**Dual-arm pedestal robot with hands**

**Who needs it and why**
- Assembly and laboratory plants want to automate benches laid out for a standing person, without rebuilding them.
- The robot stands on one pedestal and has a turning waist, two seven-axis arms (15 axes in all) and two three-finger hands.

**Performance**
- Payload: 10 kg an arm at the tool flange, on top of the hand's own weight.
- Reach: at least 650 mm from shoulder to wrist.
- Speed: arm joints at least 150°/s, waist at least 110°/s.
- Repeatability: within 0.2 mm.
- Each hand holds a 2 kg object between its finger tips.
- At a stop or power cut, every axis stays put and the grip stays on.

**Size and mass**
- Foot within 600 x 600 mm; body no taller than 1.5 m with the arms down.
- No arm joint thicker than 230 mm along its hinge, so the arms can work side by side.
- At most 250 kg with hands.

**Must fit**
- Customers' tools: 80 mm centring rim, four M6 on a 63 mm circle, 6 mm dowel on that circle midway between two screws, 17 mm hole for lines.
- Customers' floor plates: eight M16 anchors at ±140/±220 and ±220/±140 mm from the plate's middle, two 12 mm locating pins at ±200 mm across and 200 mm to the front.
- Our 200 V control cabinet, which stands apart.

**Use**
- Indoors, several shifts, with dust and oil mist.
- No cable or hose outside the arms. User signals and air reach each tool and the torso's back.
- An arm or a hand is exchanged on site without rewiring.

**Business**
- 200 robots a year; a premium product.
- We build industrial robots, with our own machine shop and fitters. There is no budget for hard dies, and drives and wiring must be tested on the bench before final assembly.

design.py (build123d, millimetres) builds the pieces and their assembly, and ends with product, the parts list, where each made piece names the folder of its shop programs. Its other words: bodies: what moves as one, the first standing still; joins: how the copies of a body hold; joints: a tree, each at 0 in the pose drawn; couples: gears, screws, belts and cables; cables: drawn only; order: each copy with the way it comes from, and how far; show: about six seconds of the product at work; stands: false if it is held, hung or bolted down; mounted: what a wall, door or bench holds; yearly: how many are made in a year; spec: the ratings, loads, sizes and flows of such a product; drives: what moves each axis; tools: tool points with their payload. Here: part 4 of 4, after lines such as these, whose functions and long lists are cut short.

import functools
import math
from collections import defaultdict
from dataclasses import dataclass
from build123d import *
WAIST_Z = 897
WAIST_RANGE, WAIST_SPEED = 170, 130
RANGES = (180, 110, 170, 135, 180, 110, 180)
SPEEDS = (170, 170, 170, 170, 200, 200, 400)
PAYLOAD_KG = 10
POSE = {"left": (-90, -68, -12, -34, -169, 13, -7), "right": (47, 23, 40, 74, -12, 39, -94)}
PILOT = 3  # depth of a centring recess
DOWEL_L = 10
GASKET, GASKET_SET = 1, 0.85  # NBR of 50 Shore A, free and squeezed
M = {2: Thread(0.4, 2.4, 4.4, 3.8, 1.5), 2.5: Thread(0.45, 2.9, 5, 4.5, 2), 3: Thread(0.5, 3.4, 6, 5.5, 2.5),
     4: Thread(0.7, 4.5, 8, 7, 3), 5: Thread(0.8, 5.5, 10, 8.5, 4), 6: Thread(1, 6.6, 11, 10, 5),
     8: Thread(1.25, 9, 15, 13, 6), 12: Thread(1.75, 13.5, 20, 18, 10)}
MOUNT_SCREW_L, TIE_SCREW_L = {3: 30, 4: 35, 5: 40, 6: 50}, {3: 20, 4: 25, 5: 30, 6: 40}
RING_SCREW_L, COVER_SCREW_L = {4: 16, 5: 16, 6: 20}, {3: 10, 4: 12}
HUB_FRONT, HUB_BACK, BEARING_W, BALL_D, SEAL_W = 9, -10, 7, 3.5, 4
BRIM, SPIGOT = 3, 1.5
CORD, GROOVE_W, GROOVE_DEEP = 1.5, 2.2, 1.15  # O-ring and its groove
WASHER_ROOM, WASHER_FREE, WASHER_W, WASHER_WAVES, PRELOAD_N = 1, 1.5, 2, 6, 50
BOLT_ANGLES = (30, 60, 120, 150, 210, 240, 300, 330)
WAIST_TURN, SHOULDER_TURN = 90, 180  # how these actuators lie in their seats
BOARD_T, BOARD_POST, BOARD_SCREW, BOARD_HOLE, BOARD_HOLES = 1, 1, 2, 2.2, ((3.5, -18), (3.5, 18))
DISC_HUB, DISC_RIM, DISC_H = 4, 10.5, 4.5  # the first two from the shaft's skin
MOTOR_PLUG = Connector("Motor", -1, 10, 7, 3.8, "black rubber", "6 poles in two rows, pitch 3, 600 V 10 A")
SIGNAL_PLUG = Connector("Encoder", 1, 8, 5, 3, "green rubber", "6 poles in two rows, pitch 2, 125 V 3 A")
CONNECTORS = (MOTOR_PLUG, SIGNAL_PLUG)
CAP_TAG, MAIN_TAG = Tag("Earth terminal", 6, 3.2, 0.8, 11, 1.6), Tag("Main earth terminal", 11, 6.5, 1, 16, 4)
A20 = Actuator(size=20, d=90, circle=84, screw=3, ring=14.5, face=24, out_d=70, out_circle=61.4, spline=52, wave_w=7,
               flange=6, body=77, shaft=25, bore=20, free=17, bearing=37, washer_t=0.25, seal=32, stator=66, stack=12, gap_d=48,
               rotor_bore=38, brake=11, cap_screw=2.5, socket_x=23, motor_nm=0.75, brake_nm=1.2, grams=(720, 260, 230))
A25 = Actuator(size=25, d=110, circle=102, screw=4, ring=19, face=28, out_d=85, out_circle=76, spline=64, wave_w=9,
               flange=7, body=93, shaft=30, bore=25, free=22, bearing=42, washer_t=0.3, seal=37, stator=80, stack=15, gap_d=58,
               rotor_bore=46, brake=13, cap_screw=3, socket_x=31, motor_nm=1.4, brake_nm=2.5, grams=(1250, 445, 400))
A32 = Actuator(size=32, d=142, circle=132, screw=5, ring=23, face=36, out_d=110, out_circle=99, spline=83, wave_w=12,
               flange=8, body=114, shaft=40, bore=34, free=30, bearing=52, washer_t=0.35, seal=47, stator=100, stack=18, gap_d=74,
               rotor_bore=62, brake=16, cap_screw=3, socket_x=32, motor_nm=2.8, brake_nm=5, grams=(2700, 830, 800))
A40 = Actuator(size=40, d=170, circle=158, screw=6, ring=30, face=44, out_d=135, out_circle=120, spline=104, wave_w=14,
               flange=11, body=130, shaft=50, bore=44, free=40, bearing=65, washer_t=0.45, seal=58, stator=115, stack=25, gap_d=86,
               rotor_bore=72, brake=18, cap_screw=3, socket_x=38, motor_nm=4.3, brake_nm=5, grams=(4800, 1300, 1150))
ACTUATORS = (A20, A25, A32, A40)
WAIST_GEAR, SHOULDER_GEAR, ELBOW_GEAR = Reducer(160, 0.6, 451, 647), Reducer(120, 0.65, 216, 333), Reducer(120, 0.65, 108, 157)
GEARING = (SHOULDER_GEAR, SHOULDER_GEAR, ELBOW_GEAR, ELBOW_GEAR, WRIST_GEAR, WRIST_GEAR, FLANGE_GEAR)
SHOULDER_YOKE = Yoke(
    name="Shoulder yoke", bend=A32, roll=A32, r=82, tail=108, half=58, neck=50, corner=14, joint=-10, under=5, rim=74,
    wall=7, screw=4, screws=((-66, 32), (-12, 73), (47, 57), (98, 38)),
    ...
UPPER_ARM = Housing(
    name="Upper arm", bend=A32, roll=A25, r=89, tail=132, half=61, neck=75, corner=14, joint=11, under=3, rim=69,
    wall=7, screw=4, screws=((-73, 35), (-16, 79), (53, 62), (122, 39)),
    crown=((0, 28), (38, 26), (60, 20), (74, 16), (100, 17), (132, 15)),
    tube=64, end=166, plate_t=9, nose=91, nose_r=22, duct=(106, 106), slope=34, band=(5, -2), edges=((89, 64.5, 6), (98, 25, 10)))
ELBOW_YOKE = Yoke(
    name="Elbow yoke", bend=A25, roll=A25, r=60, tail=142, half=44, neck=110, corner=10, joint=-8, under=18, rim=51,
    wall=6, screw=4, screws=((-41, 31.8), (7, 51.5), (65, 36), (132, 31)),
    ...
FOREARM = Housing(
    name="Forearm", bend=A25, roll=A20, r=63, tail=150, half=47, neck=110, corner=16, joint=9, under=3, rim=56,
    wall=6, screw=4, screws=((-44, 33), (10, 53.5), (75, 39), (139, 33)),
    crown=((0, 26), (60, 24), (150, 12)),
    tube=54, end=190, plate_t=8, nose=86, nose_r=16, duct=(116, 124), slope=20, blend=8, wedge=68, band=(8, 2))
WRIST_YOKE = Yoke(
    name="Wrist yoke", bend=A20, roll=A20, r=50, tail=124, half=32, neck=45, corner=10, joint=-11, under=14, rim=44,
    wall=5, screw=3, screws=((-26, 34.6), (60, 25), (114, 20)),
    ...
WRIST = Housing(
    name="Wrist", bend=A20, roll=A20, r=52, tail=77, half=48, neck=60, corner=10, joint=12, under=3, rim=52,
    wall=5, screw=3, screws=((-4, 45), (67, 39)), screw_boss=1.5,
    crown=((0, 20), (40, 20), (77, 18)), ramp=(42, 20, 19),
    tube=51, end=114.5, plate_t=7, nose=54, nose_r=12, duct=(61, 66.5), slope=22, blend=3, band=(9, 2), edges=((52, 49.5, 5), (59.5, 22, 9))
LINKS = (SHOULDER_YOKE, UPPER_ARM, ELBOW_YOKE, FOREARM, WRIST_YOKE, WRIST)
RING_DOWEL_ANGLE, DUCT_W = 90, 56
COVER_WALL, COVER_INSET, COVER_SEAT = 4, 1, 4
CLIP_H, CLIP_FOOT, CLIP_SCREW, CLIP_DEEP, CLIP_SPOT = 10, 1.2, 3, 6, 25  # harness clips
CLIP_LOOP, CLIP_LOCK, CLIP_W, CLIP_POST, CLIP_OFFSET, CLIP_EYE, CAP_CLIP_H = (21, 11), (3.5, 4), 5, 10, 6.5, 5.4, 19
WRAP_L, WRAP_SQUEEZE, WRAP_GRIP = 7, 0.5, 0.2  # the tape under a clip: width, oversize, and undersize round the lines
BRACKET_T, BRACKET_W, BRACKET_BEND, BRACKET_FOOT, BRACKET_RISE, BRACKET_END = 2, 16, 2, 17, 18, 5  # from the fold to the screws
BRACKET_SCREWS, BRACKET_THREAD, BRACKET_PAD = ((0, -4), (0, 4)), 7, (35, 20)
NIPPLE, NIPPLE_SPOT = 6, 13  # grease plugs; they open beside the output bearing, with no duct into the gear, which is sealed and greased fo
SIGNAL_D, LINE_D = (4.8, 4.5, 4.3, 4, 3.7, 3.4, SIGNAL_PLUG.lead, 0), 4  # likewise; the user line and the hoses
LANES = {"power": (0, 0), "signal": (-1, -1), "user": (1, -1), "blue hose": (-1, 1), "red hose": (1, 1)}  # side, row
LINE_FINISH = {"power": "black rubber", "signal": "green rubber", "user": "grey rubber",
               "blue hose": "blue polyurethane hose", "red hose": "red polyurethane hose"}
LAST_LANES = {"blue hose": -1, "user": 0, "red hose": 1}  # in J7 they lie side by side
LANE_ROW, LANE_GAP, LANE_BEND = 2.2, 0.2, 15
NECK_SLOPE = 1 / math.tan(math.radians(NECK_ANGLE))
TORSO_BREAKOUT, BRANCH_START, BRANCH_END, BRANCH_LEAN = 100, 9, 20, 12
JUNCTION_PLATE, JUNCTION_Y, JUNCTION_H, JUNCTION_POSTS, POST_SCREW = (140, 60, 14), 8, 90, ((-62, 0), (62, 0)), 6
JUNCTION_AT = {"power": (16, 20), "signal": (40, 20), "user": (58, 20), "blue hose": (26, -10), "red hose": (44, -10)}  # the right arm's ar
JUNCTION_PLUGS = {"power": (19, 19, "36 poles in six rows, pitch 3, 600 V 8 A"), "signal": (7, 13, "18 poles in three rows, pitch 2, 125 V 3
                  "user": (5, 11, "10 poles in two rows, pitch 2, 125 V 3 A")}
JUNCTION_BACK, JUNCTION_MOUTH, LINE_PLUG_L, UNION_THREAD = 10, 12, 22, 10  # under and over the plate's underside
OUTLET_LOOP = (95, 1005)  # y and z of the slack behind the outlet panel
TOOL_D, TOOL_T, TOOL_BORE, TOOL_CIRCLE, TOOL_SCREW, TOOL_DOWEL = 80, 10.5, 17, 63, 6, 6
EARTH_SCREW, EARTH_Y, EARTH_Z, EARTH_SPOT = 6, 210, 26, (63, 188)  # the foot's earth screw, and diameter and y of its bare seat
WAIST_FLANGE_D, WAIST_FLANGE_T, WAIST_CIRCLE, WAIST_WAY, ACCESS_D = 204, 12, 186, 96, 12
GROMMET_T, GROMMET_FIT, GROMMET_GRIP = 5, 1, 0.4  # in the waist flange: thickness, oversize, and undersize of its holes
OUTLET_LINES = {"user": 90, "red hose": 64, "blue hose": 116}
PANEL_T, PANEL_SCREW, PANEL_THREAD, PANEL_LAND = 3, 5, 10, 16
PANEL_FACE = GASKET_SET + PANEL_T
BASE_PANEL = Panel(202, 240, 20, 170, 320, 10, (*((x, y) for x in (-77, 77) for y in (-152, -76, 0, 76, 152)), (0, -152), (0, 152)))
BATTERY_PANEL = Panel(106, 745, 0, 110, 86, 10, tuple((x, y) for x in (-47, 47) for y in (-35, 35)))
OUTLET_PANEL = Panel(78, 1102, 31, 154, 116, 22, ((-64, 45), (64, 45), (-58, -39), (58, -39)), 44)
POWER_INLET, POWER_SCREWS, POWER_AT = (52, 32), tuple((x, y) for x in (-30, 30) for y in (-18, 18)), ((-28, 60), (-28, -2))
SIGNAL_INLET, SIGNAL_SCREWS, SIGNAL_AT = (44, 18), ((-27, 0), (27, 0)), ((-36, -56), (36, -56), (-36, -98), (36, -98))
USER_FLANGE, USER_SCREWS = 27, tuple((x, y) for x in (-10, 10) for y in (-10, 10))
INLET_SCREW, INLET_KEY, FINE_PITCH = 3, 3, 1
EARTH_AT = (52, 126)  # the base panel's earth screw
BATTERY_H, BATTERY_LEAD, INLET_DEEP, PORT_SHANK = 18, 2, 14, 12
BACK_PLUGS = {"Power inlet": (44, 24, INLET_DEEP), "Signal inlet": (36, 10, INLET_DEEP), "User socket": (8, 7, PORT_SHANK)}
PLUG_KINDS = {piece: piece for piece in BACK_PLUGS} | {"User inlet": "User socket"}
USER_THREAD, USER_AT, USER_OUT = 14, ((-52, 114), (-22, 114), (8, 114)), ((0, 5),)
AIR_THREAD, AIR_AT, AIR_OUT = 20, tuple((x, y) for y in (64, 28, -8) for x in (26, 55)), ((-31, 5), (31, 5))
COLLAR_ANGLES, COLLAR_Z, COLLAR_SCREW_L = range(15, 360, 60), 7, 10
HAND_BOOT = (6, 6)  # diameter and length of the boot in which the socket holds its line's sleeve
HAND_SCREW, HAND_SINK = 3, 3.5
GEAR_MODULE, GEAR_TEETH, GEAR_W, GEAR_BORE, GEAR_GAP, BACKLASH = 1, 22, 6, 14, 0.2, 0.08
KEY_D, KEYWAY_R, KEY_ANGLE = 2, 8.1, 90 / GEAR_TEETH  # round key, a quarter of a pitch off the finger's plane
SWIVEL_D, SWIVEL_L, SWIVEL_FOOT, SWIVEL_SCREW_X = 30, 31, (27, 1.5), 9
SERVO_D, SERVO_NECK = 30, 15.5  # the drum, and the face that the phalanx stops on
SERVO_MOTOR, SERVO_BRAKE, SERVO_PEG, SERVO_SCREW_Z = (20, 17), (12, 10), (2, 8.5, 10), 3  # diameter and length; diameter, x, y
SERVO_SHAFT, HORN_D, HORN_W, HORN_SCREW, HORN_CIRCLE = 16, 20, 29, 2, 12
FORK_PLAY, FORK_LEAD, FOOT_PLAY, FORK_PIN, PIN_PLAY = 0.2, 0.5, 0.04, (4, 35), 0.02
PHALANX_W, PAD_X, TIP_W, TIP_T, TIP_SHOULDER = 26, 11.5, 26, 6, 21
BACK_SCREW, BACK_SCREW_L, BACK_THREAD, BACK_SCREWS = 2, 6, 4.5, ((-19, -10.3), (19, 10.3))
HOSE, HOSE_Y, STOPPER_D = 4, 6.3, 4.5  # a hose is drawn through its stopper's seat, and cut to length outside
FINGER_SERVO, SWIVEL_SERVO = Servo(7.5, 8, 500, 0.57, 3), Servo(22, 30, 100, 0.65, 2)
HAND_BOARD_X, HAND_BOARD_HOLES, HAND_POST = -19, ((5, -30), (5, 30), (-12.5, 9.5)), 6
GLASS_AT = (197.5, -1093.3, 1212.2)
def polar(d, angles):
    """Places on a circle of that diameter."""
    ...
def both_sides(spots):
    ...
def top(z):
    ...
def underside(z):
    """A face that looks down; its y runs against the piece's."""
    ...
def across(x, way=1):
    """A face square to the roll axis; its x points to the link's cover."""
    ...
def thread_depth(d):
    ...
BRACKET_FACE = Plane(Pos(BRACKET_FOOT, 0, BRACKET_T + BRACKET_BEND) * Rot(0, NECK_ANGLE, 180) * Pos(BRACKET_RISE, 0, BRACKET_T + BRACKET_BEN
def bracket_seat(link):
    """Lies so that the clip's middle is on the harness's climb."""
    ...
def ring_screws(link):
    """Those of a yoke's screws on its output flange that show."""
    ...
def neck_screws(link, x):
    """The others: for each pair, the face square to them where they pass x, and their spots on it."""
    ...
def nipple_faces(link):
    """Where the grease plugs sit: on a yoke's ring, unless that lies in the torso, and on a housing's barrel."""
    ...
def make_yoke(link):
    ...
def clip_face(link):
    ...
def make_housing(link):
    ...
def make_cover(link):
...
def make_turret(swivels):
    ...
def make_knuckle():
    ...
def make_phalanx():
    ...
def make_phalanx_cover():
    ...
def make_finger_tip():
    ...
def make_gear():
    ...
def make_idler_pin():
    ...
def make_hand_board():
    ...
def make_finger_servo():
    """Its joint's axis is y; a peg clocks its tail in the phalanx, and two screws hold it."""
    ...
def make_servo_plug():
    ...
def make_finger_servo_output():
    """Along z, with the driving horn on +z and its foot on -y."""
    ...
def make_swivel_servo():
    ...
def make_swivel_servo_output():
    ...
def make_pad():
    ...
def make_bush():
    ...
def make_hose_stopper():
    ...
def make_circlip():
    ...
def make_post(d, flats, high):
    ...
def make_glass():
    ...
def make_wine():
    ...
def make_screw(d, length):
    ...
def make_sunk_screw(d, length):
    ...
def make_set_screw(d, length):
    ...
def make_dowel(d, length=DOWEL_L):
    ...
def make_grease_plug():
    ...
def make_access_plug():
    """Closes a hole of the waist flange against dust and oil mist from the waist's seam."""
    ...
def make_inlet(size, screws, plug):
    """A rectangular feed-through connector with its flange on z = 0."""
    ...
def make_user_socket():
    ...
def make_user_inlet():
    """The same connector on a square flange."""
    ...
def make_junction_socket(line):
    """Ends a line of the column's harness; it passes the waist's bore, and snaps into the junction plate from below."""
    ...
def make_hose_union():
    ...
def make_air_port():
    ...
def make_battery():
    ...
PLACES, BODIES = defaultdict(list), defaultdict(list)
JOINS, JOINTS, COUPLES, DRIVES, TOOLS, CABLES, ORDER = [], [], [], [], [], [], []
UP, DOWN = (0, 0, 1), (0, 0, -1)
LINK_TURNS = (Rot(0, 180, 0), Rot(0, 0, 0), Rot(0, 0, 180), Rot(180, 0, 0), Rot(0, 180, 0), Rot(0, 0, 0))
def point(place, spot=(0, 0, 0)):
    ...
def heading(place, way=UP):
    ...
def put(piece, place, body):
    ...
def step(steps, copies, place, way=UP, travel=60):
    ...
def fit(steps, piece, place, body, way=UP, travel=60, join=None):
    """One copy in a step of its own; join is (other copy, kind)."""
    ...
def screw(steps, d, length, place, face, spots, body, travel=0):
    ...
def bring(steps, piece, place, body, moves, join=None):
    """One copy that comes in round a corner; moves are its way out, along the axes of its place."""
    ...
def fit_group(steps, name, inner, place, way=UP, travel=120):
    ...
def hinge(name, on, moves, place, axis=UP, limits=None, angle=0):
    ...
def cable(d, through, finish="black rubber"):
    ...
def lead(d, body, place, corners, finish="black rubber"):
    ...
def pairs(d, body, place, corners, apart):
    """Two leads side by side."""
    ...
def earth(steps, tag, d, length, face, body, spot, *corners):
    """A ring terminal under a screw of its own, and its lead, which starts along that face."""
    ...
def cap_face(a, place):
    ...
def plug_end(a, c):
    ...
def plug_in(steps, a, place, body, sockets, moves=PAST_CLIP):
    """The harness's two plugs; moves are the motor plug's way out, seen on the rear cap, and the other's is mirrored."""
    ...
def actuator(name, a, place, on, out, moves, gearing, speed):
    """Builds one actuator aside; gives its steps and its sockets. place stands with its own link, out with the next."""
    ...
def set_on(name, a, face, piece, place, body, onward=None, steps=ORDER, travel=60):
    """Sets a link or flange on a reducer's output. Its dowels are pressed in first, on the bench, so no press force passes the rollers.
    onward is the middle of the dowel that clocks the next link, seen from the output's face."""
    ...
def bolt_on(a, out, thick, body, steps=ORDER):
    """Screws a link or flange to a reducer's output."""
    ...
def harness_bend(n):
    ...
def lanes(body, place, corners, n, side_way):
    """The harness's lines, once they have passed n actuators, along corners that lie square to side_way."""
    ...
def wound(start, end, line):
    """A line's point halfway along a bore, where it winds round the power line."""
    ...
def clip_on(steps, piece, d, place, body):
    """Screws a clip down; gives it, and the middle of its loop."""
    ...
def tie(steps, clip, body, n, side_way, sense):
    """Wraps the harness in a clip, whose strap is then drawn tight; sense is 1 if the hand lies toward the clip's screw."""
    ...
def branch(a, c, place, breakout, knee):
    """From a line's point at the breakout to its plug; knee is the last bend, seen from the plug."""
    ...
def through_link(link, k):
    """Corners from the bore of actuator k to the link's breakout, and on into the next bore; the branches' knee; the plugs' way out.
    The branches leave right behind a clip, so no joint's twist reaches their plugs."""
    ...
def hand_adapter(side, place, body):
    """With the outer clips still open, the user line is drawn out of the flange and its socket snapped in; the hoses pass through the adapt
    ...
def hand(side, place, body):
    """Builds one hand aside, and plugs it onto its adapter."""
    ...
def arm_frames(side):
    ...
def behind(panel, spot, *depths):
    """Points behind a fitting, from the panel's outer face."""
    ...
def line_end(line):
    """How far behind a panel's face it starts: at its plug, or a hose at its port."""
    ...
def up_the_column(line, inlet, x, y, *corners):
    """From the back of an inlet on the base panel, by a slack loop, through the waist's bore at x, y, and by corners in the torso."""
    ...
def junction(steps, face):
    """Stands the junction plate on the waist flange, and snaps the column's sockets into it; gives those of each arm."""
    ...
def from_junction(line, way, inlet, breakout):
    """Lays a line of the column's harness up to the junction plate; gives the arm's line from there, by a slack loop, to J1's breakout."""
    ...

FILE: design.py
def arm(side, way, inlets, couplings):
    """One arm from the shoulder out; inlets are those of its five lines on the base panel, couplings its sockets on the junction plate."""
    frames, on, side_way, plug_moves, ties = arm_frames(side), "torso", (0, 1, 0), None, []
    place = DRUM * across(way * (SHOULDER_SEAT + A32.flange), way).location * Rot(0, 0, SHOULDER_TURN)
    corners = [(TORSO_BREAKOUT, 0, CAP_CLIP_H), (A32.rim_r, 0, CAP_CLIP_H), (0, 0, CAP_CLIP_H), (0, 0, CAP_CLIP_H - harness_bend(1) - 1)]
    rising, turning = (lanes(on, cap_face(A32, place), stretch, n, side_way) for n, stretch in enumerate((corners[:2], corners[1:])))
    onward, knee = {line: rising[line][:1] + turning[line] for line in LANES}, (BRANCH_END, 0, 0)
    lines = {line: from_junction(line, way, inlet, onward[line][0][1]) for line, inlet in zip(LANES, inlets)}

    for k, frame in enumerate(frames):
        name, link = f"{side} J{k + 1}", LINKS[k] if k < len(LINKS) else None
        if link:
            body, own = f"{side} {link.name.lower()}", frame * LINK_TURNS[k]
            a = link.bend if k % 2 else link.roll
            out = own * (top(link.plate - a.face) if k % 2 else across(link.plate + link.flange_t + a.face, -1)).location
        else:
            body, a = f"{side} hand", A20
            out = frame * across(-TOOL_T - a.face).location
        face = out * Pos(0, 0, a.face)
        sense = 1 if Vector(heading(out)).dot(Vector(heading(frame, UP if k % 2 else (1, 0, 0)))) > 0 else -1
        hinge(name, on, body, out * Pos(0, 0, (a.ring + BRIM) / 2), UP, (-RANGES[k], RANGES[k]), sense * POSE[side][k])
        steps, sockets = actuator(name, a, place, on, out, body, GEARING[k], SPEEDS[k])
        if k == 0 or k % 2:
            ties.append((clip_on(steps, "Cap clip", a.cap_screw, cap_face(a, place) * Pos(*cap_threads(a)[0]), on), on, k + 1, side_way, -1))
        if k == 0:  # J1 takes the arm's harness on the bench, and the harness's short end goes into the torso ahead of it
            plug_in(steps, a, place, on, sockets)
            tie(steps, *ties.pop())
        fit_group(ORDER, f"{name} actuator", steps, place, travel=100)
        screw(ORDER, a.screw, MOUNT_SCREW_L[a.screw], place, top(a.ring), polar(a.circle, BOLT_ANGLES), on)
        if k:
            plug_in(ORDER, a, place, on, sockets, plug_moves)
        for c, line in zip(CONNECTORS, LANES):
            branch(a, c, place, lines[line][-1], knee)
            cable(line_d(line, k), lines[line], LINE_FINISH[line])
            lines[line] = lines[line][-1:]
        if not link:
            break
        if k % 2:
            set_on(name, a, face, link.name, own, body, travel=50)
            bolt_on(a, out, link.plate_t, body)
            clip = clip_on(ORDER, "Harness clip", CLIP_SCREW, own * clip_face(link).location, body)
        else:
            set_on(name, a, face, f"{link.name} flange", face, body, (*polar(link.circle, [RING_DOWEL_ANGLE])[0], link.flange_t))
            bolt_on(a, out, link.flange_t - a.screw - 0.5, body)
            fit(ORDER, link.name, own, body, (-1, 0, 0))
            screw(ORDER, link.bolt, RING_SCREW_L[link.bolt], own, across(link.heads, -1), ring_screws(link), body)
            for heads, spots in neck_screws(link, link.heads):
                screw(ORDER, link.bolt, RING_SCREW_L[link.bolt], own, heads, spots, body, link.heads + link.r)
            steps, pad = [], own * bracket_seat(link).location
            fit(steps, "Harness bracket", pad, body)
            clip = clip_on(steps, "Harness clip", CLIP_SCREW, pad * BRACKET_FACE.location, body)
            fit_group(ORDER, f"{name} bracket", steps, pad, (-NECK_SLOPE / 2, 0, 1), link.rim + 20)
            screw(ORDER, CLIP_SCREW, 8, pad, top(BRACKET_T), BRACKET_SCREWS, body, link.rim + 20)
        for spot in nipple_faces(link):
            fit(ORDER, "Grease plug", own * spot.location, body, travel=8)
        before, after, knee, plug_moves = through_link(link, k)
        side_way = heading(frame, (0, 1, 0))
        ties.append((clip, body, k + 1, side_way, 1))
        inward = lanes(body, own, before, k + 1, side_way)
        for line in LANES:
            lines[line] += onward[line][1:] + wound(onward, inward, line) + inward[line]
        onward = lanes(body, own, after, k + 2, side_way)
        if link is WRIST:  # the lines stay bundled round the first bend
            onward = {line: bundled[:4] + onward[line][4:] for line, bundled in lanes(body, own, after, k + 1, side_way).items()}
        on, place = body, own * (across(link.end + link.roll.flange) if k % 2 else underside(link.joint - link.bend.flange)).location

    flange = set_on(name, A20, face, "Tool flange", face, body)
    bolt_on(A20, out, TOOL_T - A20.screw - 0.5, body)
    TOOLS.append({"on": flange, "at": point(face, (0, 0, TOOL_T)), "payload_kg": PAYLOAD_KG})
    palm = face * Pos(0, 0, TOOL_T) * Rot(0, 0, 180)
    hand_adapter(side, palm, body)
    for grip in reversed(ties):  # from the hand inward, with each joint at the middle of its range
        tie(ORDER, *grip)
    for line, socket in couplings.items():
        mouth = JUNCTION * Pos(way * JUNCTION_AT[line][0], JUNCTION_AT[line][1], JUNCTION_MOUTH)
        stops = [mouth.position, mouth.position + (0, 0, LINE_PLUG_L + 3), *behind(OUTLET_PANEL, (0, 0), 30, -40)]
        bring(ORDER, f"Junction {line} plug", mouth, "torso", [q - p for p, q in zip(stops, stops[1:])], (socket, "snap"))
    for link, frame, turn in zip(LINKS, frames, LINK_TURNS):
        rim, carrier = frame * turn * Pos(0, 0, link.rim), f"{side} {link.name.lower()}"
        fit(ORDER, f"{link.name} gasket", rim, carrier, travel=25)
        fit(ORDER, f"{link.name} cover", rim * Pos(0, 0, GASKET_SET), carrier, travel=25)
        screw(ORDER, link.screw, COVER_SCREW_L[link.screw], rim, top(GASKET_SET + COVER_SEAT), both_sides(link.screws), carrier, 45)
    hand(side, palm, body)
    for line, row in LAST_LANES.items():
        bore, end = (0, row * (LINE_D + LANE_GAP), -25), (0, row * HOSE_Y, 0 if row else -HAND_BOOT[1])
        last = [[body, point(palm, at), heading(palm)] for at in (bore, (*end[:2], -HAND_BOOT[1] - 1), end)]
        cable(LINE_D, lines[line] + onward[line][1:] + last, LINE_FINISH[line])


def panel(name, sizes, body, fittings):
    """Fills a panel aside, plugs the harness into it before its window, and screws it on; fittings are (piece, places, its screws)."""
    steps, seat_place = [], sizes.plane.location
    outside, inside = seat_place * Pos(0, 0, PANEL_FACE), seat_place * underside(GASKET_SET).location
    fit(steps, name, seat_place * Pos(0, 0, GASKET_SET), body)
    for piece, spots, screws in fittings:
        face = inside if piece == "Battery" else outside
        fitted = [put(piece, face * Pos(*spot), body) for spot in spots]
        step(steps, fitted, face, travel=20)
        if screws:
            screw(steps, INLET_SCREW, 6, face, top(3), spread(spots, screws), body)
        if kind := PLUG_KINDS.get(piece):
            for copy, spot in zip(fitted, spots):
                fit(steps, f"{kind} plug", face * Pos(*spot) * underside(-BACK_PLUGS[kind][2]).location, body, travel=20, join=(copy, "snap"))
    if sizes is BASE_PANEL:
        (x, y), (u, v) = EARTH_AT, POWER_AT[0]
        edge = v + POWER_INLET[1] / 2
        earth(steps, MAIN_TAG, EARTH_SCREW, 10, inside, body, (x, -y), (x, -edge - 16), (u, -edge - 16), (u, -edge))
    fit(ORDER, f"{name} gasket", seat_place, body)
    fit_group(ORDER, name.lower(), steps, seat_place, travel=50)
    screw(ORDER, PANEL_SCREW, 12, outside, top(0), sizes.screws, body)


def base_leads(waist):
    """What stays in the pedestal: the waist's two cables, the battery's leads to each encoder inlet, and the foot's earth lead."""
    rear, (x, y), deep = cap_face(A40, waist), POWER_AT[1], line_end("power")
    for c, inlet in zip(CONNECTORS, ((x + 14, y), SIGNAL_AT[2])):
        ends = [point(rear, plug_end(A40, c) + move) for move in ((BRANCH_END, 0, 250), (BRANCH_END, 0, 0), (0, 0, 0))]
        lead(c.lead, "base", Pos(), [*behind(BASE_PANEL, inlet, deep, deep + 50), (-1.5 * inlet[0], 0, 170), *ends], c.finish)
    for u, (v, w) in zip((-6, 6, 0), SIGNAL_AT):
        slack = behind(BATTERY_PANEL, (u, -150), 75)  # lets the panel come out for a new battery
        corners = [*behind(BATTERY_PANEL, (u, 0), PANEL_T + BATTERY_H, 40), *slack, *behind(BASE_PANEL, (v + 11 + u / 2, w), deep + 20, deep)]
        pairs(BATTERY_LEAD, "base", Pos(), corners, (BATTERY_LEAD / 2, 0, 0))
    ends = [p - (0, 0, EARTH_Z + MAIN_TAG.lift) for p in behind(BASE_PANEL, (x - 18, y), deep + 40, deep)]
    earth(ORDER, MAIN_TAG, EARTH_SCREW, 10, top(EARTH_Z).location, "base", (0, EARTH_Y), (0, EARTH_Y - 40), *ends)


def robot():
    waist = Pos(0, 0, WAIST_Z + A40.flange)
    stator, face = waist * Rot(0, 0, WAIST_TURN), waist * Pos(0, 0, A40.face)
    fit(ORDER, "Pedestal", Pos(), "base")
    base_leads(stator)
    hinge("waist", "base", "torso", waist * Pos(0, 0, (A40.ring + BRIM) / 2), limits=(-WAIST_RANGE, WAIST_RANGE))
    # On the bench the waist actuator takes the column's harness, its plugs, its flange and the torso, all in the open.
    steps, sockets = actuator("waist", A40, stator, "base", waist, "torso", WAIST_GEAR, WAIST_SPEED)
    plug_in(steps, A40, stator, "base", sockets)
    flange = set_on("waist", A40, face, "Waist flange", face, "torso", (*WAIST_DOWEL[0], WAIST_FLANGE_T), steps, 30)
    bolt_on(A40, waist, WAIST_FLANGE_T - A40.screw - 0.5, "torso", steps)
    fit(steps, "Waist grommet", Pos(0, 0, TORSO_Z - GROMMET_T - 1), "torso", join=(flange, "press"))
    left, right = junction(steps, face)
    fit(steps, "Torso", Pos(), "torso", travel=200)
    screw(steps, A40.screw, 30, face, underside(-PILOT), WAIST_SCREWS, "torso", 120)
    fit_group(ORDER, "torso on the waist actuator", steps, stator, travel=100)
    for x, y in polar(A40.circle, BOLT_ANGLES):  # in through the outlet window, and down an access hole
        bring(ORDER, f"Screw M{A40.screw}x{MOUNT_SCREW_L[A40.screw]}", waist * Pos(x, y, A40.ring), "base",
              [(0, 0, 95), (-x, A40.circle / 2 - y, 0), (0, 0, 200)])
    for x, y in polar(A40.circle, BOLT_ANGLES):  # the same way, once all the screws are tight
        bring(ORDER, "Access plug", face * Pos(x, y, WAIST_FLANGE_T), "torso", [(0, 0, 30), (-x, 72 - y, 0), (0, 0, 200)], (flange, "press"))
    arm("left", 1, (POWER_AT[0], SIGNAL_AT[0], USER_AT[0], *AIR_AT[:2]), left)
    arm("right", -1, (POWER_AT[1], SIGNAL_AT[1], USER_AT[2], *AIR_AT[2:4]), right)
    panel("Connector panel", BASE_PANEL, "base", (("Power inlet", POWER_AT, POWER_SCREWS), ("Signal inlet", SIGNAL_AT, SIGNAL_SCREWS),
                                                  ("User inlet", USER_AT, USER_SCREWS), ("Air port", AIR_AT, ())))
    panel("Battery panel", BATTERY_PANEL, "base", (("Battery", [(0, 0)], SIGNAL_SCREWS),))
    panel("Outlet panel", OUTLET_PANEL, "torso", (("User socket", USER_OUT, ()), ("Air port", AIR_OUT, ())))
    step(ORDER, [put(piece, Pos(*GLASS_AT), "left thumb tip") for piece in ("Wine glass", "Wine")], Pos(), travel=170)
    for (line, angle), inlet, outlet in zip(OUTLET_LINES.items(), (USER_AT[1], *AIR_AT[4:]), USER_OUT + AIR_OUT):
        ends = behind(OUTLET_PANEL, outlet, line_end(line) + 22, line_end(line))
        up_the_column(line, inlet, *in_grommet(angle), (ends[0].X, *OUTLET_LOOP), *ends)


robot()


def copies(piece, shape):
    return [place * shape for place in PLACES[piece]]


if __name__ == "__main__":
    assembly = Compound(children=[
        *copies("Pedestal", make_pedestal()),  # Pedestal
        *copies("Parallel key", make_parallel_key()),  # Parallel key
        *copies("Encoder board", make_encoder_board()),  # Encoder board
        *copies("Set screw", make_set_screw(2, 3)),  # Set screw
        *copies("Motor socket", make_socket(MOTOR_PLUG)),  # Motor socket
        *copies("Motor plug", make_plug(MOTOR_PLUG.w, MOTOR_PLUG.h)),  # Motor plug
        *copies("Encoder socket", make_socket(SIGNAL_PLUG)),  # Encoder socket
        *copies("Encoder plug", make_plug(SIGNAL_PLUG.w, SIGNAL_PLUG.h)),  # Encoder plug
        *copies("Cap clip", make_harness_clip(CAP_CLIP_H)),  # Cap clip
        *copies("Earth terminal", make_earth_terminal(CAP_TAG)),  # Earth terminal
        *copies("Main earth terminal", make_earth_terminal(MAIN_TAG)),  # Main earth terminal
        *copies("Waist flange", make_waist_flange()),  # Waist flange
        *copies("Torso", make_torso()),  # Torso
        *copies("Waist grommet", make_waist_grommet()),  # Waist grommet
        *copies("Access plug", make_access_plug()),  # Access plug
        *copies("Shoulder yoke flange", make_output_flange(SHOULDER_YOKE)),  # Shoulder yoke flange
        *copies("Shoulder yoke", make_yoke(SHOULDER_YOKE)),  # Shoulder yoke
        *copies("Upper arm", make_housing(UPPER_ARM)),  # Upper arm
        *copies("Harness clip", make_harness_clip(CLIP_H)),  # Harness clip
        *copies("Grease plug", make_grease_plug()),  # Grease plug
        *copies("Elbow yoke flange", make_output_flange(ELBOW_YOKE)),  # Elbow yoke flange
        *copies("Elbow yoke", make_yoke(ELBOW_YOKE)),  # Elbow yoke
        *copies("Forearm", make_housing(FOREARM)),  # Forearm
        *copies("Wrist yoke flange", make_output_flange(WRIST_YOKE)),  # Wrist yoke flange
        *copies("Wrist yoke", make_yoke(WRIST_YOKE)),  # Wrist yoke
        *copies("Wrist", make_housing(WRIST)),  # Wrist
        *copies("Shoulder yoke gasket", make_gasket(SHOULDER_YOKE)),  # Shoulder yoke gasket
        *copies("Shoulder yoke cover", make_cover(SHOULDER_YOKE)),  # Shoulder yoke cover
        *copies("Upper arm gasket", make_gasket(UPPER_ARM)),  # Upper arm gasket
        *copies("Upper arm cover", make_cover(UPPER_ARM)),  # Upper arm cover
        *copies("Elbow yoke gasket", make_gasket(ELBOW_YOKE)),  # Elbow yoke gasket
        *copies("Elbow yoke cover", make_cover(ELBOW_YOKE)),  # Elbow yoke cover
        *copies("Forearm gasket", make_gasket(FOREARM)),  # Forearm gasket
        *copies("Forearm cover", make_cover(FOREARM)),  # Forearm cover
        *copies("Wrist yoke gasket", make_gasket(WRIST_YOKE)),  # Wrist yoke gasket
        *copies("Wrist yoke cover", make_cover(WRIST_YOKE)),  # Wrist yoke cover
        *copies("Wrist gasket", make_gasket(WRIST)),  # Wrist gasket
        *copies("Wrist cover", make_cover(WRIST)),  # Wrist cover
        *copies("Tool flange", make_tool_flange()),  # Tool flange
        *copies("Hand adapter", make_hand_adapter()),  # Hand adapter
        *copies("Arm socket", make_arm_socket()),  # Arm socket
        *copies("Palm", make_palm()),  # Palm
        *copies("Swivel servo", make_swivel_servo()),  # Swivel servo
        *copies("Swivel servo output", make_swivel_servo_output()),  # Swivel servo output
        *copies("Hose stopper", make_hose_stopper()),  # Hose stopper
        *copies("Board post", make_post(BOARD_SCREW, 4, HAND_POST)),  # Board post
        *copies("Hand plug", make_hand_plug()),  # Hand plug
        *copies("Swivel gear", make_gear()),  # Swivel gear
        *copies("Hand board", make_hand_board()),  # Hand board
        *copies("Deck", make_deck()),  # Deck
        *copies("Turret bush", make_bush()),  # Turret bush
        *copies("Phalanx", make_phalanx()),  # Phalanx
        *copies("Phalanx cover", make_phalanx_cover()),  # Phalanx cover
        *copies("Finger turret", make_turret(swivels=True)),  # Finger turret
        *copies("Knuckle", make_knuckle()),  # Knuckle
        *copies("Finger servo", make_finger_servo()),  # Finger servo
        *copies("Finger servo output", make_finger_servo_output()),  # Finger servo output
        *copies("Servo plug", make_servo_plug()),  # Servo plug
        *copies("Finger tip", make_finger_tip()),  # Finger tip
        *copies("Tactile pad", make_pad()),  # Tactile pad

        *copies("Round key", make_dowel(KEY_D, GEAR_W)),  # Round key
        *copies("Circlip", make_circlip()),  # Circlip
        *copies("Thumb turret", make_turret(swivels=False)),  # Thumb turret
        *copies("Idler pin", make_idler_pin()),  # Idler pin
        *copies("Fork pin", make_dowel(*FORK_PIN)),  # Fork pin
        *copies("Harness bracket", make_harness_bracket()),  # Harness bracket
        *copies("Harness wrap 1", make_harness_wrap(1)),  # Harness wrap 1
        *copies("Harness wrap 2", make_harness_wrap(2)),  # Harness wrap 2
        *copies("Harness wrap 3", make_harness_wrap(3)),  # Harness wrap 3
        *copies("Harness wrap 4", make_harness_wrap(4)),  # Harness wrap 4
        *copies("Harness wrap 5", make_harness_wrap(5)),  # Harness wrap 5
        *copies("Harness wrap 6", make_harness_wrap(6)),  # Harness wrap 6
        *copies("Junction post", make_post(POST_SCREW, 10, JUNCTION_H)),  # Junction post
        *copies("Junction plate", make_junction_plate()),  # Junction plate
        *copies("Hose union", make_hose_union()),  # Hose union
        *copies("Junction power socket", make_junction_socket("power")),  # Junction power socket
        *copies("Junction power plug", make_plug(*JUNCTION_PLUGS["power"][:2], LINE_PLUG_L)),  # Junction power plug
        *copies("Junction signal socket", make_junction_socket("signal")),  # Junction signal socket
        *copies("Junction signal plug", make_plug(*JUNCTION_PLUGS["signal"][:2], LINE_PLUG_L)),  # Junction signal plug
        *copies("Junction user socket", make_junction_socket("user")),  # Junction user socket
        *copies("Junction user plug", make_plug(*JUNCTION_PLUGS["user"][:2], LINE_PLUG_L)),  # Junction user plug
        *copies("Power inlet plug", make_plug(*BACK_PLUGS["Power inlet"][:2], LINE_PLUG_L)),  # Power inlet plug
        *copies("Signal inlet plug", make_plug(*BACK_PLUGS["Signal inlet"][:2], LINE_PLUG_L)),  # Signal inlet plug
        *copies("User socket plug", make_plug(*BACK_PLUGS["User socket"][:2], LINE_PLUG_L)),  # User socket plug
        *copies("Connector panel", make_connector_panel()),  # Connector panel
        *copies("Power inlet", make_inlet(POWER_INLET, POWER_SCREWS, BACK_PLUGS["Power inlet"])),  # Power inlet
        *copies("Signal inlet", make_inlet(SIGNAL_INLET, SIGNAL_SCREWS, BACK_PLUGS["Signal inlet"])),  # Signal inlet
        *copies("User socket", make_user_socket()),  # User socket
        *copies("User inlet", make_user_inlet()),  # User inlet
        *copies("Air port", make_air_port()),  # Air port
        *copies("Connector panel gasket", make_panel_gasket(BASE_PANEL)),  # Connector panel gasket
        *copies("Battery panel", make_battery_panel()),  # Battery panel
        *copies("Battery", make_battery()),  # Battery
        *copies("Battery panel gasket", make_panel_gasket(BATTERY_PANEL)),  # Battery panel gasket
        *copies("Outlet panel", make_outlet_panel()),  # Outlet panel
        *copies("Outlet panel gasket", make_panel_gasket(OUTLET_PANEL)),  # Outlet panel gasket
        *copies("Wine glass", make_glass()),  # Wine glass
        *copies("Wine", make_wine()),  # Wine
        *copies("Frame 40", make_frame(A40)),  # Frame 40
        *copies("Oil seal 40", make_oil_seal(A40)),  # Oil seal 40
        *copies("Bearing inner ring 40", make_inner_ring(A40)),  # Bearing inner ring 40
        *copies("Bearing outer ring 40", make_outer_ring(A40)),  # Bearing outer ring 40
        *copies("Shaft 40", make_shaft(A40)),  # Shaft 40
        *copies("Wave washer 40", make_wave_washer(A40)),  # Wave washer 40
        *copies("Rotor yoke 40", make_rotor_yoke(A40)),  # Rotor yoke 40
        *copies("Stator 40", make_stator(A40)),  # Stator 40
        *copies("Rotor 40", make_rotor(A40)),  # Rotor 40
        *copies("Brake hub 40", make_brake_hub(A40)),  # Brake hub 40
        *copies("Brake lining 40", make_brake_lining(A40)),  # Brake lining 40
        *copies("Brake 40", make_brake(A40)),  # Brake 40
        *copies("Encoder disc 40", make_encoder_disc(A40)),  # Encoder disc 40
        *copies("Rear cap 40", make_rear_cap(A40)),  # Rear cap 40
        *copies("O-ring 40", make_o_ring(A40)),  # O-ring 40
        *copies("Wave generator 40 i160", make_wave_generator(A40)),  # Wave generator 40 i160
        *copies("Flexspline 40 i160", make_flexspline(A40)),  # Flexspline 40 i160
        *copies("Roller ring 40 i160", make_roller_ring(A40)),  # Roller ring 40 i160
        *copies("Circular spline 40 i160", make_circular_spline(A40)),  # Circular spline 40 i160
        *copies("Guard tube 40", make_guard_tube(A40)),  # Guard tube 40
        *copies("Seal cover 40", make_seal_cover(A40)),  # Seal cover 40
        *copies("Frame 32", make_frame(A32)),  # Frame 32
        *copies("Oil seal 32", make_oil_seal(A32)),  # Oil seal 32
        *copies("Bearing inner ring 32", make_inner_ring(A32)),  # Bearing inner ring 32
        *copies("Bearing outer ring 32", make_outer_ring(A32)),  # Bearing outer ring 32
        *copies("Shaft 32", make_shaft(A32)),  # Shaft 32
        *copies("Wave washer 32", make_wave_washer(A32)),  # Wave washer 32
        *copies("Rotor yoke 32", make_rotor_yoke(A32)),  # Rotor yoke 32
        *copies("Stator 32", make_stator(A32)),  # Stator 32
        *copies("Rotor 32", make_rotor(A32)),  # Rotor 32
        *copies("Brake hub 32", make_brake_hub(A32)),  # Brake hub 32
        *copies("Brake lining 32", make_brake_lining(A32)),  # Brake lining 32
        *copies("Brake 32", make_brake(A32)),  # Brake 32
        *copies("Encoder disc 32", make_encoder_disc(A32)),  # Encoder disc 32
        *copies("Rear cap 32", make_rear_cap(A32)),  # Rear cap 32
        *copies("O-ring 32", make_o_ring(A32)),  # O-ring 32
        *copies("Wave generator 32 i120", make_wave_generator(A32)),  # Wave generator 32 i120
        *copies("Flexspline 32 i120", make_flexspline(A32)),  # Flexspline 32 i120
        *copies("Roller ring 32 i120", make_roller_ring(A32)),  # Roller ring 32 i120
        *copies("Circular spline 32 i120", make_circular_spline(A32)),  # Circular spline 32 i120
        *copies("Guard tube 32", make_guard_tube(A32)),  # Guard tube 32
        *copies("Seal cover 32", make_seal_cover(A32)),  # Seal cover 32
        *copies("Frame 25", make_frame(A25)),  # Frame 25
        *copies("Oil seal 25", make_oil_seal(A25)),  # Oil seal 25
        *copies("Bearing inner ring 25", make_inner_ring(A25)),  # Bearing inner ring 25
        *copies("Bearing outer ring 25", make_outer_ring(A25)),  # Bearing outer ring 25
        *copies("Shaft 25", make_shaft(A25)),  # Shaft 25
        *copies("Wave washer 25", make_wave_washer(A25)),  # Wave washer 25
        *copies("Rotor yoke 25", make_rotor_yoke(A25)),  # Rotor yoke 25
        *copies("Stator 25", make_stator(A25)),  # Stator 25
        *copies("Rotor 25", make_rotor(A25)),  # Rotor 25
        *copies("Brake hub 25", make_brake_hub(A25)),  # Brake hub 25
        *copies("Brake lining 25", make_brake_lining(A25)),  # Brake lining 25
        *copies("Brake 25", make_brake(A25)),  # Brake 25
        *copies("Encoder disc 25", make_encoder_disc(A25)),  # Encoder disc 25
        *copies("Rear cap 25", make_rear_cap(A25)),  # Rear cap 25
        *copies("O-ring 25", make_o_ring(A25)),  # O-ring 25
        *copies("Wave generator 25 i120", make_wave_generator(A25)),  # Wave generator 25 i120
        *copies("Flexspline 25 i120", make_flexspline(A25)),  # Flexspline 25 i120
        *copies("Roller ring 25 i120", make_roller_ring(A25)),  # Roller ring 25 i120
        *copies("Circular spline 25 i120", make_circular_spline(A25)),  # Circular spline 25 i120
        *copies("Guard tube 25", make_guard_tube(A25)),  # Guard tube 25
        *copies("Seal cover 25", make_seal_cover(A25)),  # Seal cover 25
        *copies("Frame 20", make_frame(A20)),  # Frame 20
        *copies("Oil seal 20", make_oil_seal(A20)),  # Oil seal 20
        *copies("Bearing inner ring 20", make_inner_ring(A20)),  # Bearing inner ring 20
        *copies("Bearing outer ring 20", make_outer_ring(A20)),  # Bearing outer ring 20
        *copies("Shaft 20", make_shaft(A20)),  # Shaft 20
        *copies("Wave washer 20", make_wave_washer(A20)),  # Wave washer 20
        *copies("Rotor yoke 20", make_rotor_yoke(A20)),  # Rotor yoke 20
        *copies("Stator 20", make_stator(A20)),  # Stator 20
        *copies("Rotor 20", make_rotor(A20)),  # Rotor 20
        *copies("Brake hub 20", make_brake_hub(A20)),  # Brake hub 20
        *copies("Brake lining 20", make_brake_lining(A20)),  # Brake lining 20
        *copies("Brake 20", make_brake(A20)),  # Brake 20
        *copies("Encoder disc 20", make_encoder_disc(A20)),  # Encoder disc 20
        *copies("Rear cap 20", make_rear_cap(A20)),  # Rear cap 20
        *copies("O-ring 20", make_o_ring(A20)),  # O-ring 20
        *copies("Wave generator 20 i100", make_wave_generator(A20)),  # Wave generator 20 i100
        *copies("Flexspline 20 i100", make_flexspline(A20)),  # Flexspline 20 i100
        *copies("Roller ring 20 i100", make_roller_ring(A20)),  # Roller ring 20 i100
        *copies("Circular spline 20 i100", make_circular_spline(A20)),  # Circular spline 20 i100
        *copies("Guard tube 20", make_guard_tube(A20)),  # Guard tube 20
        *copies("Seal cover 20", make_seal_cover(A20)),  # Seal cover 20
        *copies("Wave generator 20 i50", make_wave_generator(A20)),  # Wave generator 20 i50
        *copies("Flexspline 20 i50", make_flexspline(A20)),  # Flexspline 20 i50
        *copies("Roller ring 20 i50", make_roller_ring(A20)),  # Roller ring 20 i50
        *copies("Circular spline 20 i50", make_circular_spline(A20)),  # Circular spline 20 i50
        *copies("Dowel 3", make_dowel(3)),  # Dowel 3
        *copies("Dowel 4", make_dowel(4)),  # Dowel 4
        *copies("Dowel 5", make_dowel(5)),  # Dowel 5
        *copies("Dowel 6", make_dowel(6)),  # Dowel 6
        *copies("Sunk screw M2", make_sunk_screw(BACK_SCREW, BACK_SCREW_L)),  # Sunk screw M2
        *copies("Sunk screw M3", make_sunk_screw(HAND_SCREW, COLLAR_SCREW_L)),  # Sunk screw M3
        *copies("Screw M2x5", make_screw(2, 5)),  # Screw M2x5
        *copies("Screw M2.5x6", make_screw(2.5, 6)),  # Screw M2.5x6
        *copies("Screw M2.5x18", make_screw(2.5, 18)),  # Screw M2.5x18
        *copies("Screw M3x6", make_screw(3, 6)),  # Screw M3x6
        *copies("Screw M3x8", make_screw(3, 8)),  # Screw M3x8
        *copies("Screw M3x10", make_screw(3, 10)),  # Screw M3x10
        *copies("Screw M3x12", make_screw(3, 12)),  # Screw M3x12
        *copies("Screw M3x20", make_screw(3, 20)),  # Screw M3x20
        *copies("Screw M3x30", make_screw(3, 30)),  # Screw M3x30
        *copies("Screw M4x12", make_screw(4, 12)),  # Screw M4x12
        *copies("Screw M4x16", make_screw(4, 16)),  # Screw M4x16
        *copies("Screw M4x25", make_screw(4, 25)),  # Screw M4x25
        *copies("Screw M4x35", make_screw(4, 35)),  # Screw M4x35
        *copies("Screw M5x12", make_screw(5, 12)),  # Screw M5x12
        *copies("Screw M5x16", make_screw(5, 16)),  # Screw M5x16
        *copies("Screw M5x30", make_screw(5, 30)),  # Screw M5x30
        *copies("Screw M5x40", make_screw(5, 40)),  # Screw M5x40
        *copies("Screw M6x10", make_screw(6, 10)),  # Screw M6x10
        *copies("Screw M6x12", make_screw(6, 12)),  # Screw M6x12
        *copies("Screw M6x16", make_screw(6, 16)),  # Screw M6x16
        *copies("Screw M6x20", make_screw(6, 20)),  # Screw M6x20
        *copies("Screw M6x30", make_screw(6, 30)),  # Screw M6x30
        *copies("Screw M6x40", make_screw(6, 40)),  # Screw M6x40
        *copies("Screw M6x50", make_screw(6, 50)),  # Screw M6x50
    ])


# ================================================================ pieces
WHITE, BLUE = "#d4d2de paint", "#4a8ad8 paint"


def threads(face, spots, d, deep=None, male=False, pitch=None):
    place = face.location if isinstance(face, Plane) else face
    return [{"male": male, "d": d, "pitch": pitch or M[d].pitch, "from": point(place, (*spot, 0)),
             "to": point(place, (*spot, -(deep or thread_depth(d))))} for spot in spots]


def made(name, material, finish):
    return {name: {"folder": name.lower().replace(" ", "_"), "material": material, "finish": finish}}


def bought(name, what, material, finish, grams, **more):
    return {name: {"bought": what, "material": material, "finish": finish, "grams": round(grams, 1), **more}}


def pieces():
    table = made("Pedestal", "cast iron", WHITE) | made("Torso", "aluminium A356", WHITE)
    for link in LINKS:
        table |= made(link.name, "aluminium A356", WHITE) | made(f"{link.name} cover", "aluminium A356", BLUE)
        table |= made(f"{link.name} gasket", "rubber NBR", "grey rubber")
    for link in LINKS[::2]:
        table |= made(f"{link.name} flange", "aluminium 7075-T6", "aluminium")
    for name in ("Connector panel", "Battery panel", "Outlet panel"):
        table |= made(name, "mild steel S235", WHITE) | made(f"{name} gasket", "rubber NBR", "grey rubber")
    table |= made("Waist grommet", "rubber NBR", "black rubber") | made("Waist flange", "aluminium 7075-T6", "aluminium")
    table |= made("Junction plate", "mild steel S235", "zinc steel") | made("Harness bracket", "mild steel S235", "zinc steel")
    for a in ACTUATORS:
        n, (_, motor_g, brake_g) = a.size, a.grams
        for name in ("Frame", "Rear cap", "Guard tube", "Seal cover"):
            table |= made(f"{name} {n}", "aluminium 6061-T6", "aluminium")
        table |= made(f"Shaft {n}", "alloy steel 42CrMo4", "bright steel") | made(f"Rotor yoke {n}", "steel C45", "bright steel")
        motor = f"frameless torque motor {a.stator} x {a.stack}, bore {a.rotor_bore}, {a.motor_nm} N m, 3500 rpm, 200 V"
        brake = f"hollow spring-applied brake {a.brake_nm} N m, 24 V, with a floating lining on a square hub, bore {a.tail}"
        bearing = f"thin section bearing {a.shaft} x {a.bearing} x {BEARING_W}, radial"
        washer = (f"wave spring washer for a bearing of {a.bearing}, {WASHER_WAVES} waves, strip {WASHER_W} x {a.washer_t}, "
                  f"free height {WASHER_FREE}, {PRELOAD_N} N at {WASHER_ROOM}")
        table |= bought(f"Stator {n}", motor, "laminated silicon steel and copper", "copper", 0.75 * motor_g)
        table |= bought(f"Rotor {n}", motor, "steel ring with neodymium magnets", "nickel", 0.25 * motor_g)
        table |= bought(f"Brake {n}", brake, "steel", "blackened steel", 0.88 * brake_g,
                        threads=threads(board_place(a), BOARD_HOLES, 2, 5) + threads(underside(a.brake_back), socket_screws(a), 2, 5))
        table |= bought(f"Brake lining {n}", brake, "steel", "#8a6a3a paint", 0.08 * brake_g)
        table |= bought(f"Brake hub {n}", brake, "steel", "bright steel", 0.04 * brake_g)
        table |= bought(f"Wave washer {n}", washer, "spring steel", "blackened spring steel", a.bearing / 70, flexible=True)
        table |= bought(f"Bearing inner ring {n}", bearing, "bearing steel", "ground steel", 0.35 * a.shaft)
        table |= bought(f"Bearing outer ring {n}", bearing, "bearing steel", "ground steel", 0.55 * a.shaft)
        table |= bought(f"Oil seal {n}", f"rotary shaft seal {a.shaft} x {a.seal} x {SEAL_W}, nbr", "rubber NBR", "black rubber", a.shaft / 10)
        table |= bought(f"Encoder disc {n}", f"reflective code disc on a hub, absolute, with a two-pole magnet ring, bore {a.tail}",
                        "aluminium", "chrome", a.shaft / 3, threads=threads(set_screw_face(a).offset(1), [(0, 0)], 2, DISC_HUB))
        table[f"O-ring {n}"] = {"bought": f"ORING {a.groove_d - CORD:g}x{CORD}"}
    for a, gear in ((A40, WAIST_GEAR), *zip((A32, A25, A20, A20), GEARING[::2])):
        kind = f"{a.size} i{gear.ratio}"
        unit = (f"strain wave reducer, hat type with crossed roller bearing, size {a.size}, {gear.ratio} to 1, "
                f"largest average torque {gear.average} N m")
        table |= bought(f"Wave generator {kind}", unit, "bearing steel", "bright steel", 0.12 * a.grams[0])
        table |= bought(f"Flexspline {kind}", unit, "alloy steel", "grey steel", 0.075 * a.grams[0])
        table |= bought(f"Roller ring {kind}", unit, "bearing steel", "grey steel", 0.31 * a.grams[0])
        table |= bought(f"Circular spline {kind}", unit, "bearing steel", "bright steel", 0.395 * a.grams[0],
                        threads=threads(top(a.face), polar(a.out_circle, BOLT_ANGLES), a.screw))
    table |= made("Encoder board", "FR4", "green") | made("Hand board", "FR4", "green") | made("Tool flange", "steel C45", "nickel")
    for name in ("Hand adapter", "Palm", "Deck"):
        table |= made(name, "aluminium 6061-T6", "anodised aluminium")
    for name in ("Knuckle", "Phalanx", "Phalanx cover", "Finger tip"):
        table |= made(name, "aluminium 6061-T6", "#8e9098 anodised aluminium")
    for name in ("Finger turret", "Thumb turret"):
        table |= made(name, "free-cutting steel 11SMnPb30", "blackened steel")
    table |= made("Swivel gear", "brass C360", "brass") | made("Idler pin", "free-cutting steel 11SMnPb30", "bright steel")
    # The hands' actuators are built to order, like the arms' motors.
    finger_servo = (f"angled micro servo actuator, 24 V 12 W, {FINGER_SERVO.rated} N m, holds {FINGER_SERVO.holds:g} N m without current: "
                    f"drum {SERVO_D} x {PHALANX_W} with strain wave gearing of size 8, 100 to 1, behind a crown gear of 5 to 1; tail with a flat "
                    f"brushless motor of {FINGER_SERVO.motor_mnm} mN m, encoder, driver and a spring-applied brake of {FINGER_SERVO.brake_mnm} mN m, also set on command; "
                    "a coil of flat cable joins the leads on its output to the socket in its tail")
    swivel_servo = (f"micro servo actuator {SWIVEL_D} x {SWIVEL_L}, 24 V 8 W, {SWIVEL_SERVO.rated} N m, holds {SWIVEL_SERVO.holds:g} N m without "
                    f"current: strain wave gearing of size 8, 100 to 1, flat brushless motor of {SWIVEL_SERVO.motor_mnm} mN m, encoder, driver "
                    f"and a spring-applied brake of {SWIVEL_SERVO.brake_mnm} mN m")
    wall = (PHALANX_W - SERVO_MOTOR[0]) / 2
    table |= bought("Finger servo", finger_servo, "aluminium and steel", "#8e9098 anodised aluminium", 68,
                    threads=[t for side in SERVO_SIDES for t in threads(side.offset(-wall), [(0, 0)], BACK_SCREW, BACK_SCREW_L + 1 - wall)])
    table |= bought("Finger servo output", finger_servo, "steel", "blackened steel", 22, threads=threads(top(HORN_W / 2), HORN_SPOTS, HORN_SCREW, 5))
    table |= bought("Swivel servo", swivel_servo, "steel", "blackened steel", 90,
                    threads=threads(underside(0), [(-SWIVEL_SCREW_X, 0), (SWIVEL_SCREW_X, 0)], 3, 7))
    table |= bought("Swivel servo output", swivel_servo, "steel", "bright steel", 18)
    table |= bought("Tactile pad", "tactile sensor pad 24 x 51 x 3 with its own read-out on RS-485, 3.3 V 20 mA", "silicone", "#0f86c0 rubber", 5)
    table |= bought("Turret bush", "flanged composite bush 16 x 18 x 9, flange 24", "mild steel strip with sintered bronze and PTFE lining",
                    "tin-plated steel", 5)
    table |= bought("Circlip", "shaft circlip DIN 471 14 x 1, groove 13.4 x 1.1", "spring steel", "blackened spring steel", 0.6, flexible=True)
    table |= bought("Hose stopper", "barbed blanking nipple for hose 4 x 2.5", "brass", "brass", 1)
    table |= bought("Board post", f"male-female hexagon standoff M2 x {HAND_POST} + 3, 4 across flats, brass", "brass", "brass", 0.6,
                    threads=threads(top(0), [(0, 0)], 2, 3, male=True) + threads(top(HAND_POST), [(0, 0)], 2, 5))
    for c in CONNECTORS:
        table |= bought(f"{c.name} socket", f"keyed angled socket on a screw-mount foot, {c.kind}", "PBT-GF30 V0", "white plastic", 2)
        table |= bought(f"{c.name} plug", f"keyed latching cable plug, {c.kind}", "PBT-GF30 V0", "black plastic", 1.5)
    for line, (w, h, kind) in JUNCTION_PLUGS.items():
        table |= bought(f"Junction {line} socket", f"keyed snap-in panel socket, {kind}", "PBT-GF30 V0", "white plastic", w * h / 30)
        table |= bought(f"Junction {line} plug", f"keyed latching cable plug, {kind}", "PBT-GF30 V0", "black plastic", w * h / 35)
    for (piece, (w, h, _)), kind in zip(BACK_PLUGS.items(), ("42 poles and earth, 250 V 16 A", "25 poles, 50 V 5 A", "12 poles, 125 V 2 A")):
        table |= bought(f"{piece} plug", f"keyed latching cable plug, {kind}", "PBT-GF30 V0", "black plastic", w * h / 35)
    table |= bought("Hose union", "bulkhead push-in union for hose 4, M10 x 1", "brass", "nickel", 12,
                    threads=threads(top(0), [(0, 0)], UNION_THREAD, JUNCTION_BACK + PANEL_T, male=True, pitch=FINE_PITCH))
    table |= bought("Junction post", f"male-female hexagon standoff M6 x {JUNCTION_H} + 9, 10 across flats, steel", "steel", "zinc steel", 60,
                    threads=threads(top(0), [(0, 0)], POST_SCREW, 9, male=True) + threads(top(JUNCTION_H), [(0, 0)], POST_SCREW, 15))
    table |= bought("Arm socket", "keyed snap-in blind-mate socket with a strain relief boot, 10 poles in two rows, pitch 2, 125 V 3 A",
                    "PBT-GF30 V0", "white plastic", 1.4)
    table |= bought("Hand plug", "keyed snap-in blind-mate plug, 10 poles in two rows, pitch 2, 125 V 3 A", "PBT-GF30 V0", "black plastic", 1.5)
    table |= bought("Servo plug", "keyed friction-fit cable plug, 5 poles, pitch 1.25, 50 V 1 A", "PBT-GF30 V0", "white plastic", 0.3)
    table |= bought(CAP_TAG.name, "crimp ring terminal DIN 46234 3-1, bare", "copper, tinned", "tin", 0.4)
    table |= bought(MAIN_TAG.name, "crimp ring terminal 6-6 with teeth that cut through paint, for 4 mm2", "copper, tinned", "tin", 1.5)
    table |= bought("Parallel key", "parallel key DIN6885 A 2 x 2 x 10, steel C45", "steel C45", "bright steel", 0.3)
    table |= bought("Harness clip", "screw-mount cable clamp with a releasable ratchet strap 5 wide, for M3", "PA6", "white plastic", 1)
    table |= bought("Cap clip", "screw-mount cable clamp on a stand-off, with a releasable ratchet strap 5 wide, for M2.5 and M3", "PA6", "white plastic", 1.5)
    for n in range(1, len(LINKS) + 1):
        table |= bought(f"Harness wrap {n}", f"self-fusing silicone rubber tape, {WRAP_L} wide, a wrap for the harness in J{n}", "silicone", "black rubber", 1)
    table |= bought("Power inlet", "rectangular feed-through power connector, keyed, 42 poles and earth, 250 V 16 A", "zinc", "grey paint", 110)
    table |= bought("Signal inlet", "rectangular feed-through signal connector, keyed, 25 poles, 50 V 5 A", "zinc", "grey paint", 55)
    table |= bought("User socket", "circular feed-through connector, 12 pins, panel, 125 V 2 A", "brass", "nickel", 14,
                    threads=threads(top(0), [(0, 0)], USER_THREAD, PORT_SHANK, male=True, pitch=FINE_PITCH))
    table |= bought("User inlet", "circular feed-through connector on a square flange, 12 pins, 125 V 2 A", "brass", "nickel", 22)
    table |= bought("Air port", "bulkhead air fitting PT 3/8 with plug, for hose 4", "brass", "nickel", 42,
                    threads=threads(top(0), [(0, 0)], AIR_THREAD, PORT_SHANK, male=True, pitch=FINE_PITCH))
    table |= bought("Battery", "encoder backup battery pack in a holder, 3.6 V primary lithium cells, with protection by fuse and diode",
                    "ABS", "black plastic", 60)
    table |= bought("Grease plug", "screw plug M6 x 4, flat head, hexagon socket", "steel", "blackened steel", 2,
                    threads=threads(top(0), [(0, 0)], NIPPLE, 4, male=True))
    table |= bought("Access plug", f"rubber plug with a head, for a hole of {ACCESS_D}", "rubber NBR", "black rubber", 1.5)
    table |= bought("Wine glass", "glass of red wine", "glass", "clear", 150, prop=True)
    table |= bought("Wine", "glass of red wine", "wine", "#5c0d14 plastic", 250, prop=True)
    table |= bought("Sunk screw M2", f"countersunk screw ISO 7046 M2 x {BACK_SCREW_L}", "steel", "blackened steel", 0.2,
                    threads=threads(top(-1), [(0, 0)], BACK_SCREW, BACK_SCREW_L - 1, male=True))
    table["Sunk screw M3"] = {"bought": f"ISO10642 M{HAND_SCREW}x{COLLAR_SCREW_L}"}
    table |= {"Set screw": {"bought": "ISO4026 M2x3"}, "Round key": {"bought": f"ISO2338 {KEY_D}x{GEAR_W}"}}
    table["Fork pin"] = {"bought": f"ISO2338 {FORK_PIN[0]}x{FORK_PIN[1]}"}
    table |= {name: {"bought": f"ISO2338 {name.split()[1]}x{DOWEL_L}"} for name in PLACES if name.startswith("Dowel")}
    return table | {name: {"bought": f"ISO4762 {name.split()[1]}", "finish": "blackened steel"} for name in PLACES if name.startswith("Screw")}


def moves(waist, left, right, swivel, pair, thumb):
    arms = {f"{side} J{k + 1}": angle for side, angles in (("left", left), ("right", right)) for k, angle in enumerate(angles)}
    fingers = {f"right {name} {joint}": angle for name, angles in (("index", pair), ("middle", pair), ("thumb", thumb))
               for joint, angle in zip(("knuckle", "curl"), angles)}
    return {"waist": waist, "right swivel": swivel} | arms | fingers


product = {
    "name": "Dual-arm pedestal robot, 15 axes, 10 kg an arm, with two three-finger hands",
    "yearly": 200,
    "pieces": pieces(),
    "bodies": dict(BODIES),
    "joins": JOINS,
    "joints": JOINTS,  # the ranges are the controller's; a finger stops sooner on what it grips, or on another finger
    "couples": COUPLES,
    "drives": DRIVES,
    "tools": TOOLS,
    # Supply rails, all from the controller's cabinet, which is left out with its fuses, amplifiers, contactors and stop buttons.
    # The stop circuit's two contactors open three of them: servo power, brakes, and the hands' motors.
    #   200 V three-phase servo power, 2.7 kVA: one amplifier for each motor; peak 9 A at the waist, 6 A at J1 and J2,
    #     3 A at J3 and J4, 2 A at J5 to J7. Power inlet > black line > junction plate > its branch > motor plug > socket > orange lead > stator.
    #     Cores are 0.5 mm2, 600 V, 1.25 across. An arm takes 35 of an inlet's 42 poles, and the waist 5 more of the second;
    #     no signal inlet carries more than 5 V.
    #   Earth: 4 mm2 from the power inlets to M6 screws in the foot and the base panel; a core in each bundle > motor plug >
    #     green-yellow lead > its own screw in each rear cap. Cap, frame and link are bolted bare metal to bare metal;
    #     covers are bonded by their screws.
    #   24 V brakes, 6 A in all: each of the 15 has its own output in the cabinet and its own pair of 0.2 mm2 in the black line > motor plug >
    #     yellow lead > coil. With the rail open, the springs hold. The cabinet's release switch feeds one pair at a time, so one axis
    #     is freed while the others hold.
    #   5 V encoders, 1 A: signal inlet > screened green line > junction plate > its branch > encoder plug > encoder board. Each encoder has
    #     its own RS-485 pair to its amplifier, with 120 ohms at both ends, and is read in 40 us. An arm takes 17 of an inlet's 25 poles.
    #   3.6 V for the turn counts: battery > a pair of leads to the back of each of the three encoder inlets > the green lines.
    #     The fourth signal inlet is spare.
    #   24 V hand motors, 3.4 A each and 4.8 A at peak: user socket, three pins a pole > grey line > arm socket > hand plug >
    #     hand board, with a fuse for each finger and the swivel > red lead (supply, return) > servos. With the rail open,
    #     each servo's spring-applied brake closes and keeps the grip: a knuckle holds 4 N m, and 2 kg between the tips ask 1.6.
    #   24 V hand logic, 0.1 A, and the hands' bus: the same way > the hand board's converter for 3.3 V > grey lead (3.3 V, bus) > tactile pads.
    #   User lines: the third socket and two hoses go to the outlet panel, and two hoses to each flange, where the adapter blanks them.
    # A clip grips the harness on each side of each joint, so it twists only between them, clear of the castings; behind J7 the adapter holds it.
    "cables": CABLES,
    "order": ORDER,
    "show": [
        {"move": moves(35, (22, 17, -16, 25, 4, 41, 4), (-25, 20, 20, 25, -30, 30, -60), 0, (-35, -10), (0, -10)), "seconds": 1.4},
        {"move": moves(0, (0,) * 7, (25, -20, -25, -20, 40, -35, 40), 60, (-40, 0), (0, 0)), "seconds": 1.3},
        {"move": moves(-40, (-39, 19, 44, 18, 13, -2, -48), (-30, -20, 25, 20, 40, 35, 130), 60, (-40, 35), (5, 30)), "seconds": 1.5},
        {"move": moves(0, (0,) * 7, (0,) * 7, 0, (-25, 0), (0, 0)), "seconds": 1.6},
        {"move": moves(0, (0,) * 7, (0,) * 7, 0, (0, 0), (0, 0)), "seconds": 0.4},
    ],
    "stands": False,
    "mounted": ["Pedestal-1"],
    "spec": {"grams": 224000,
             "volts": 200, "mates": [["Tool flange-1", f"PCD {TOOL_CIRCLE}"]],
             "loads": [{"on": tool["on"], "newtons": 10 * PAYLOAD_KG, "way": [0, 0, -1], "at": tool["at"]} for tool in TOOLS]},
}
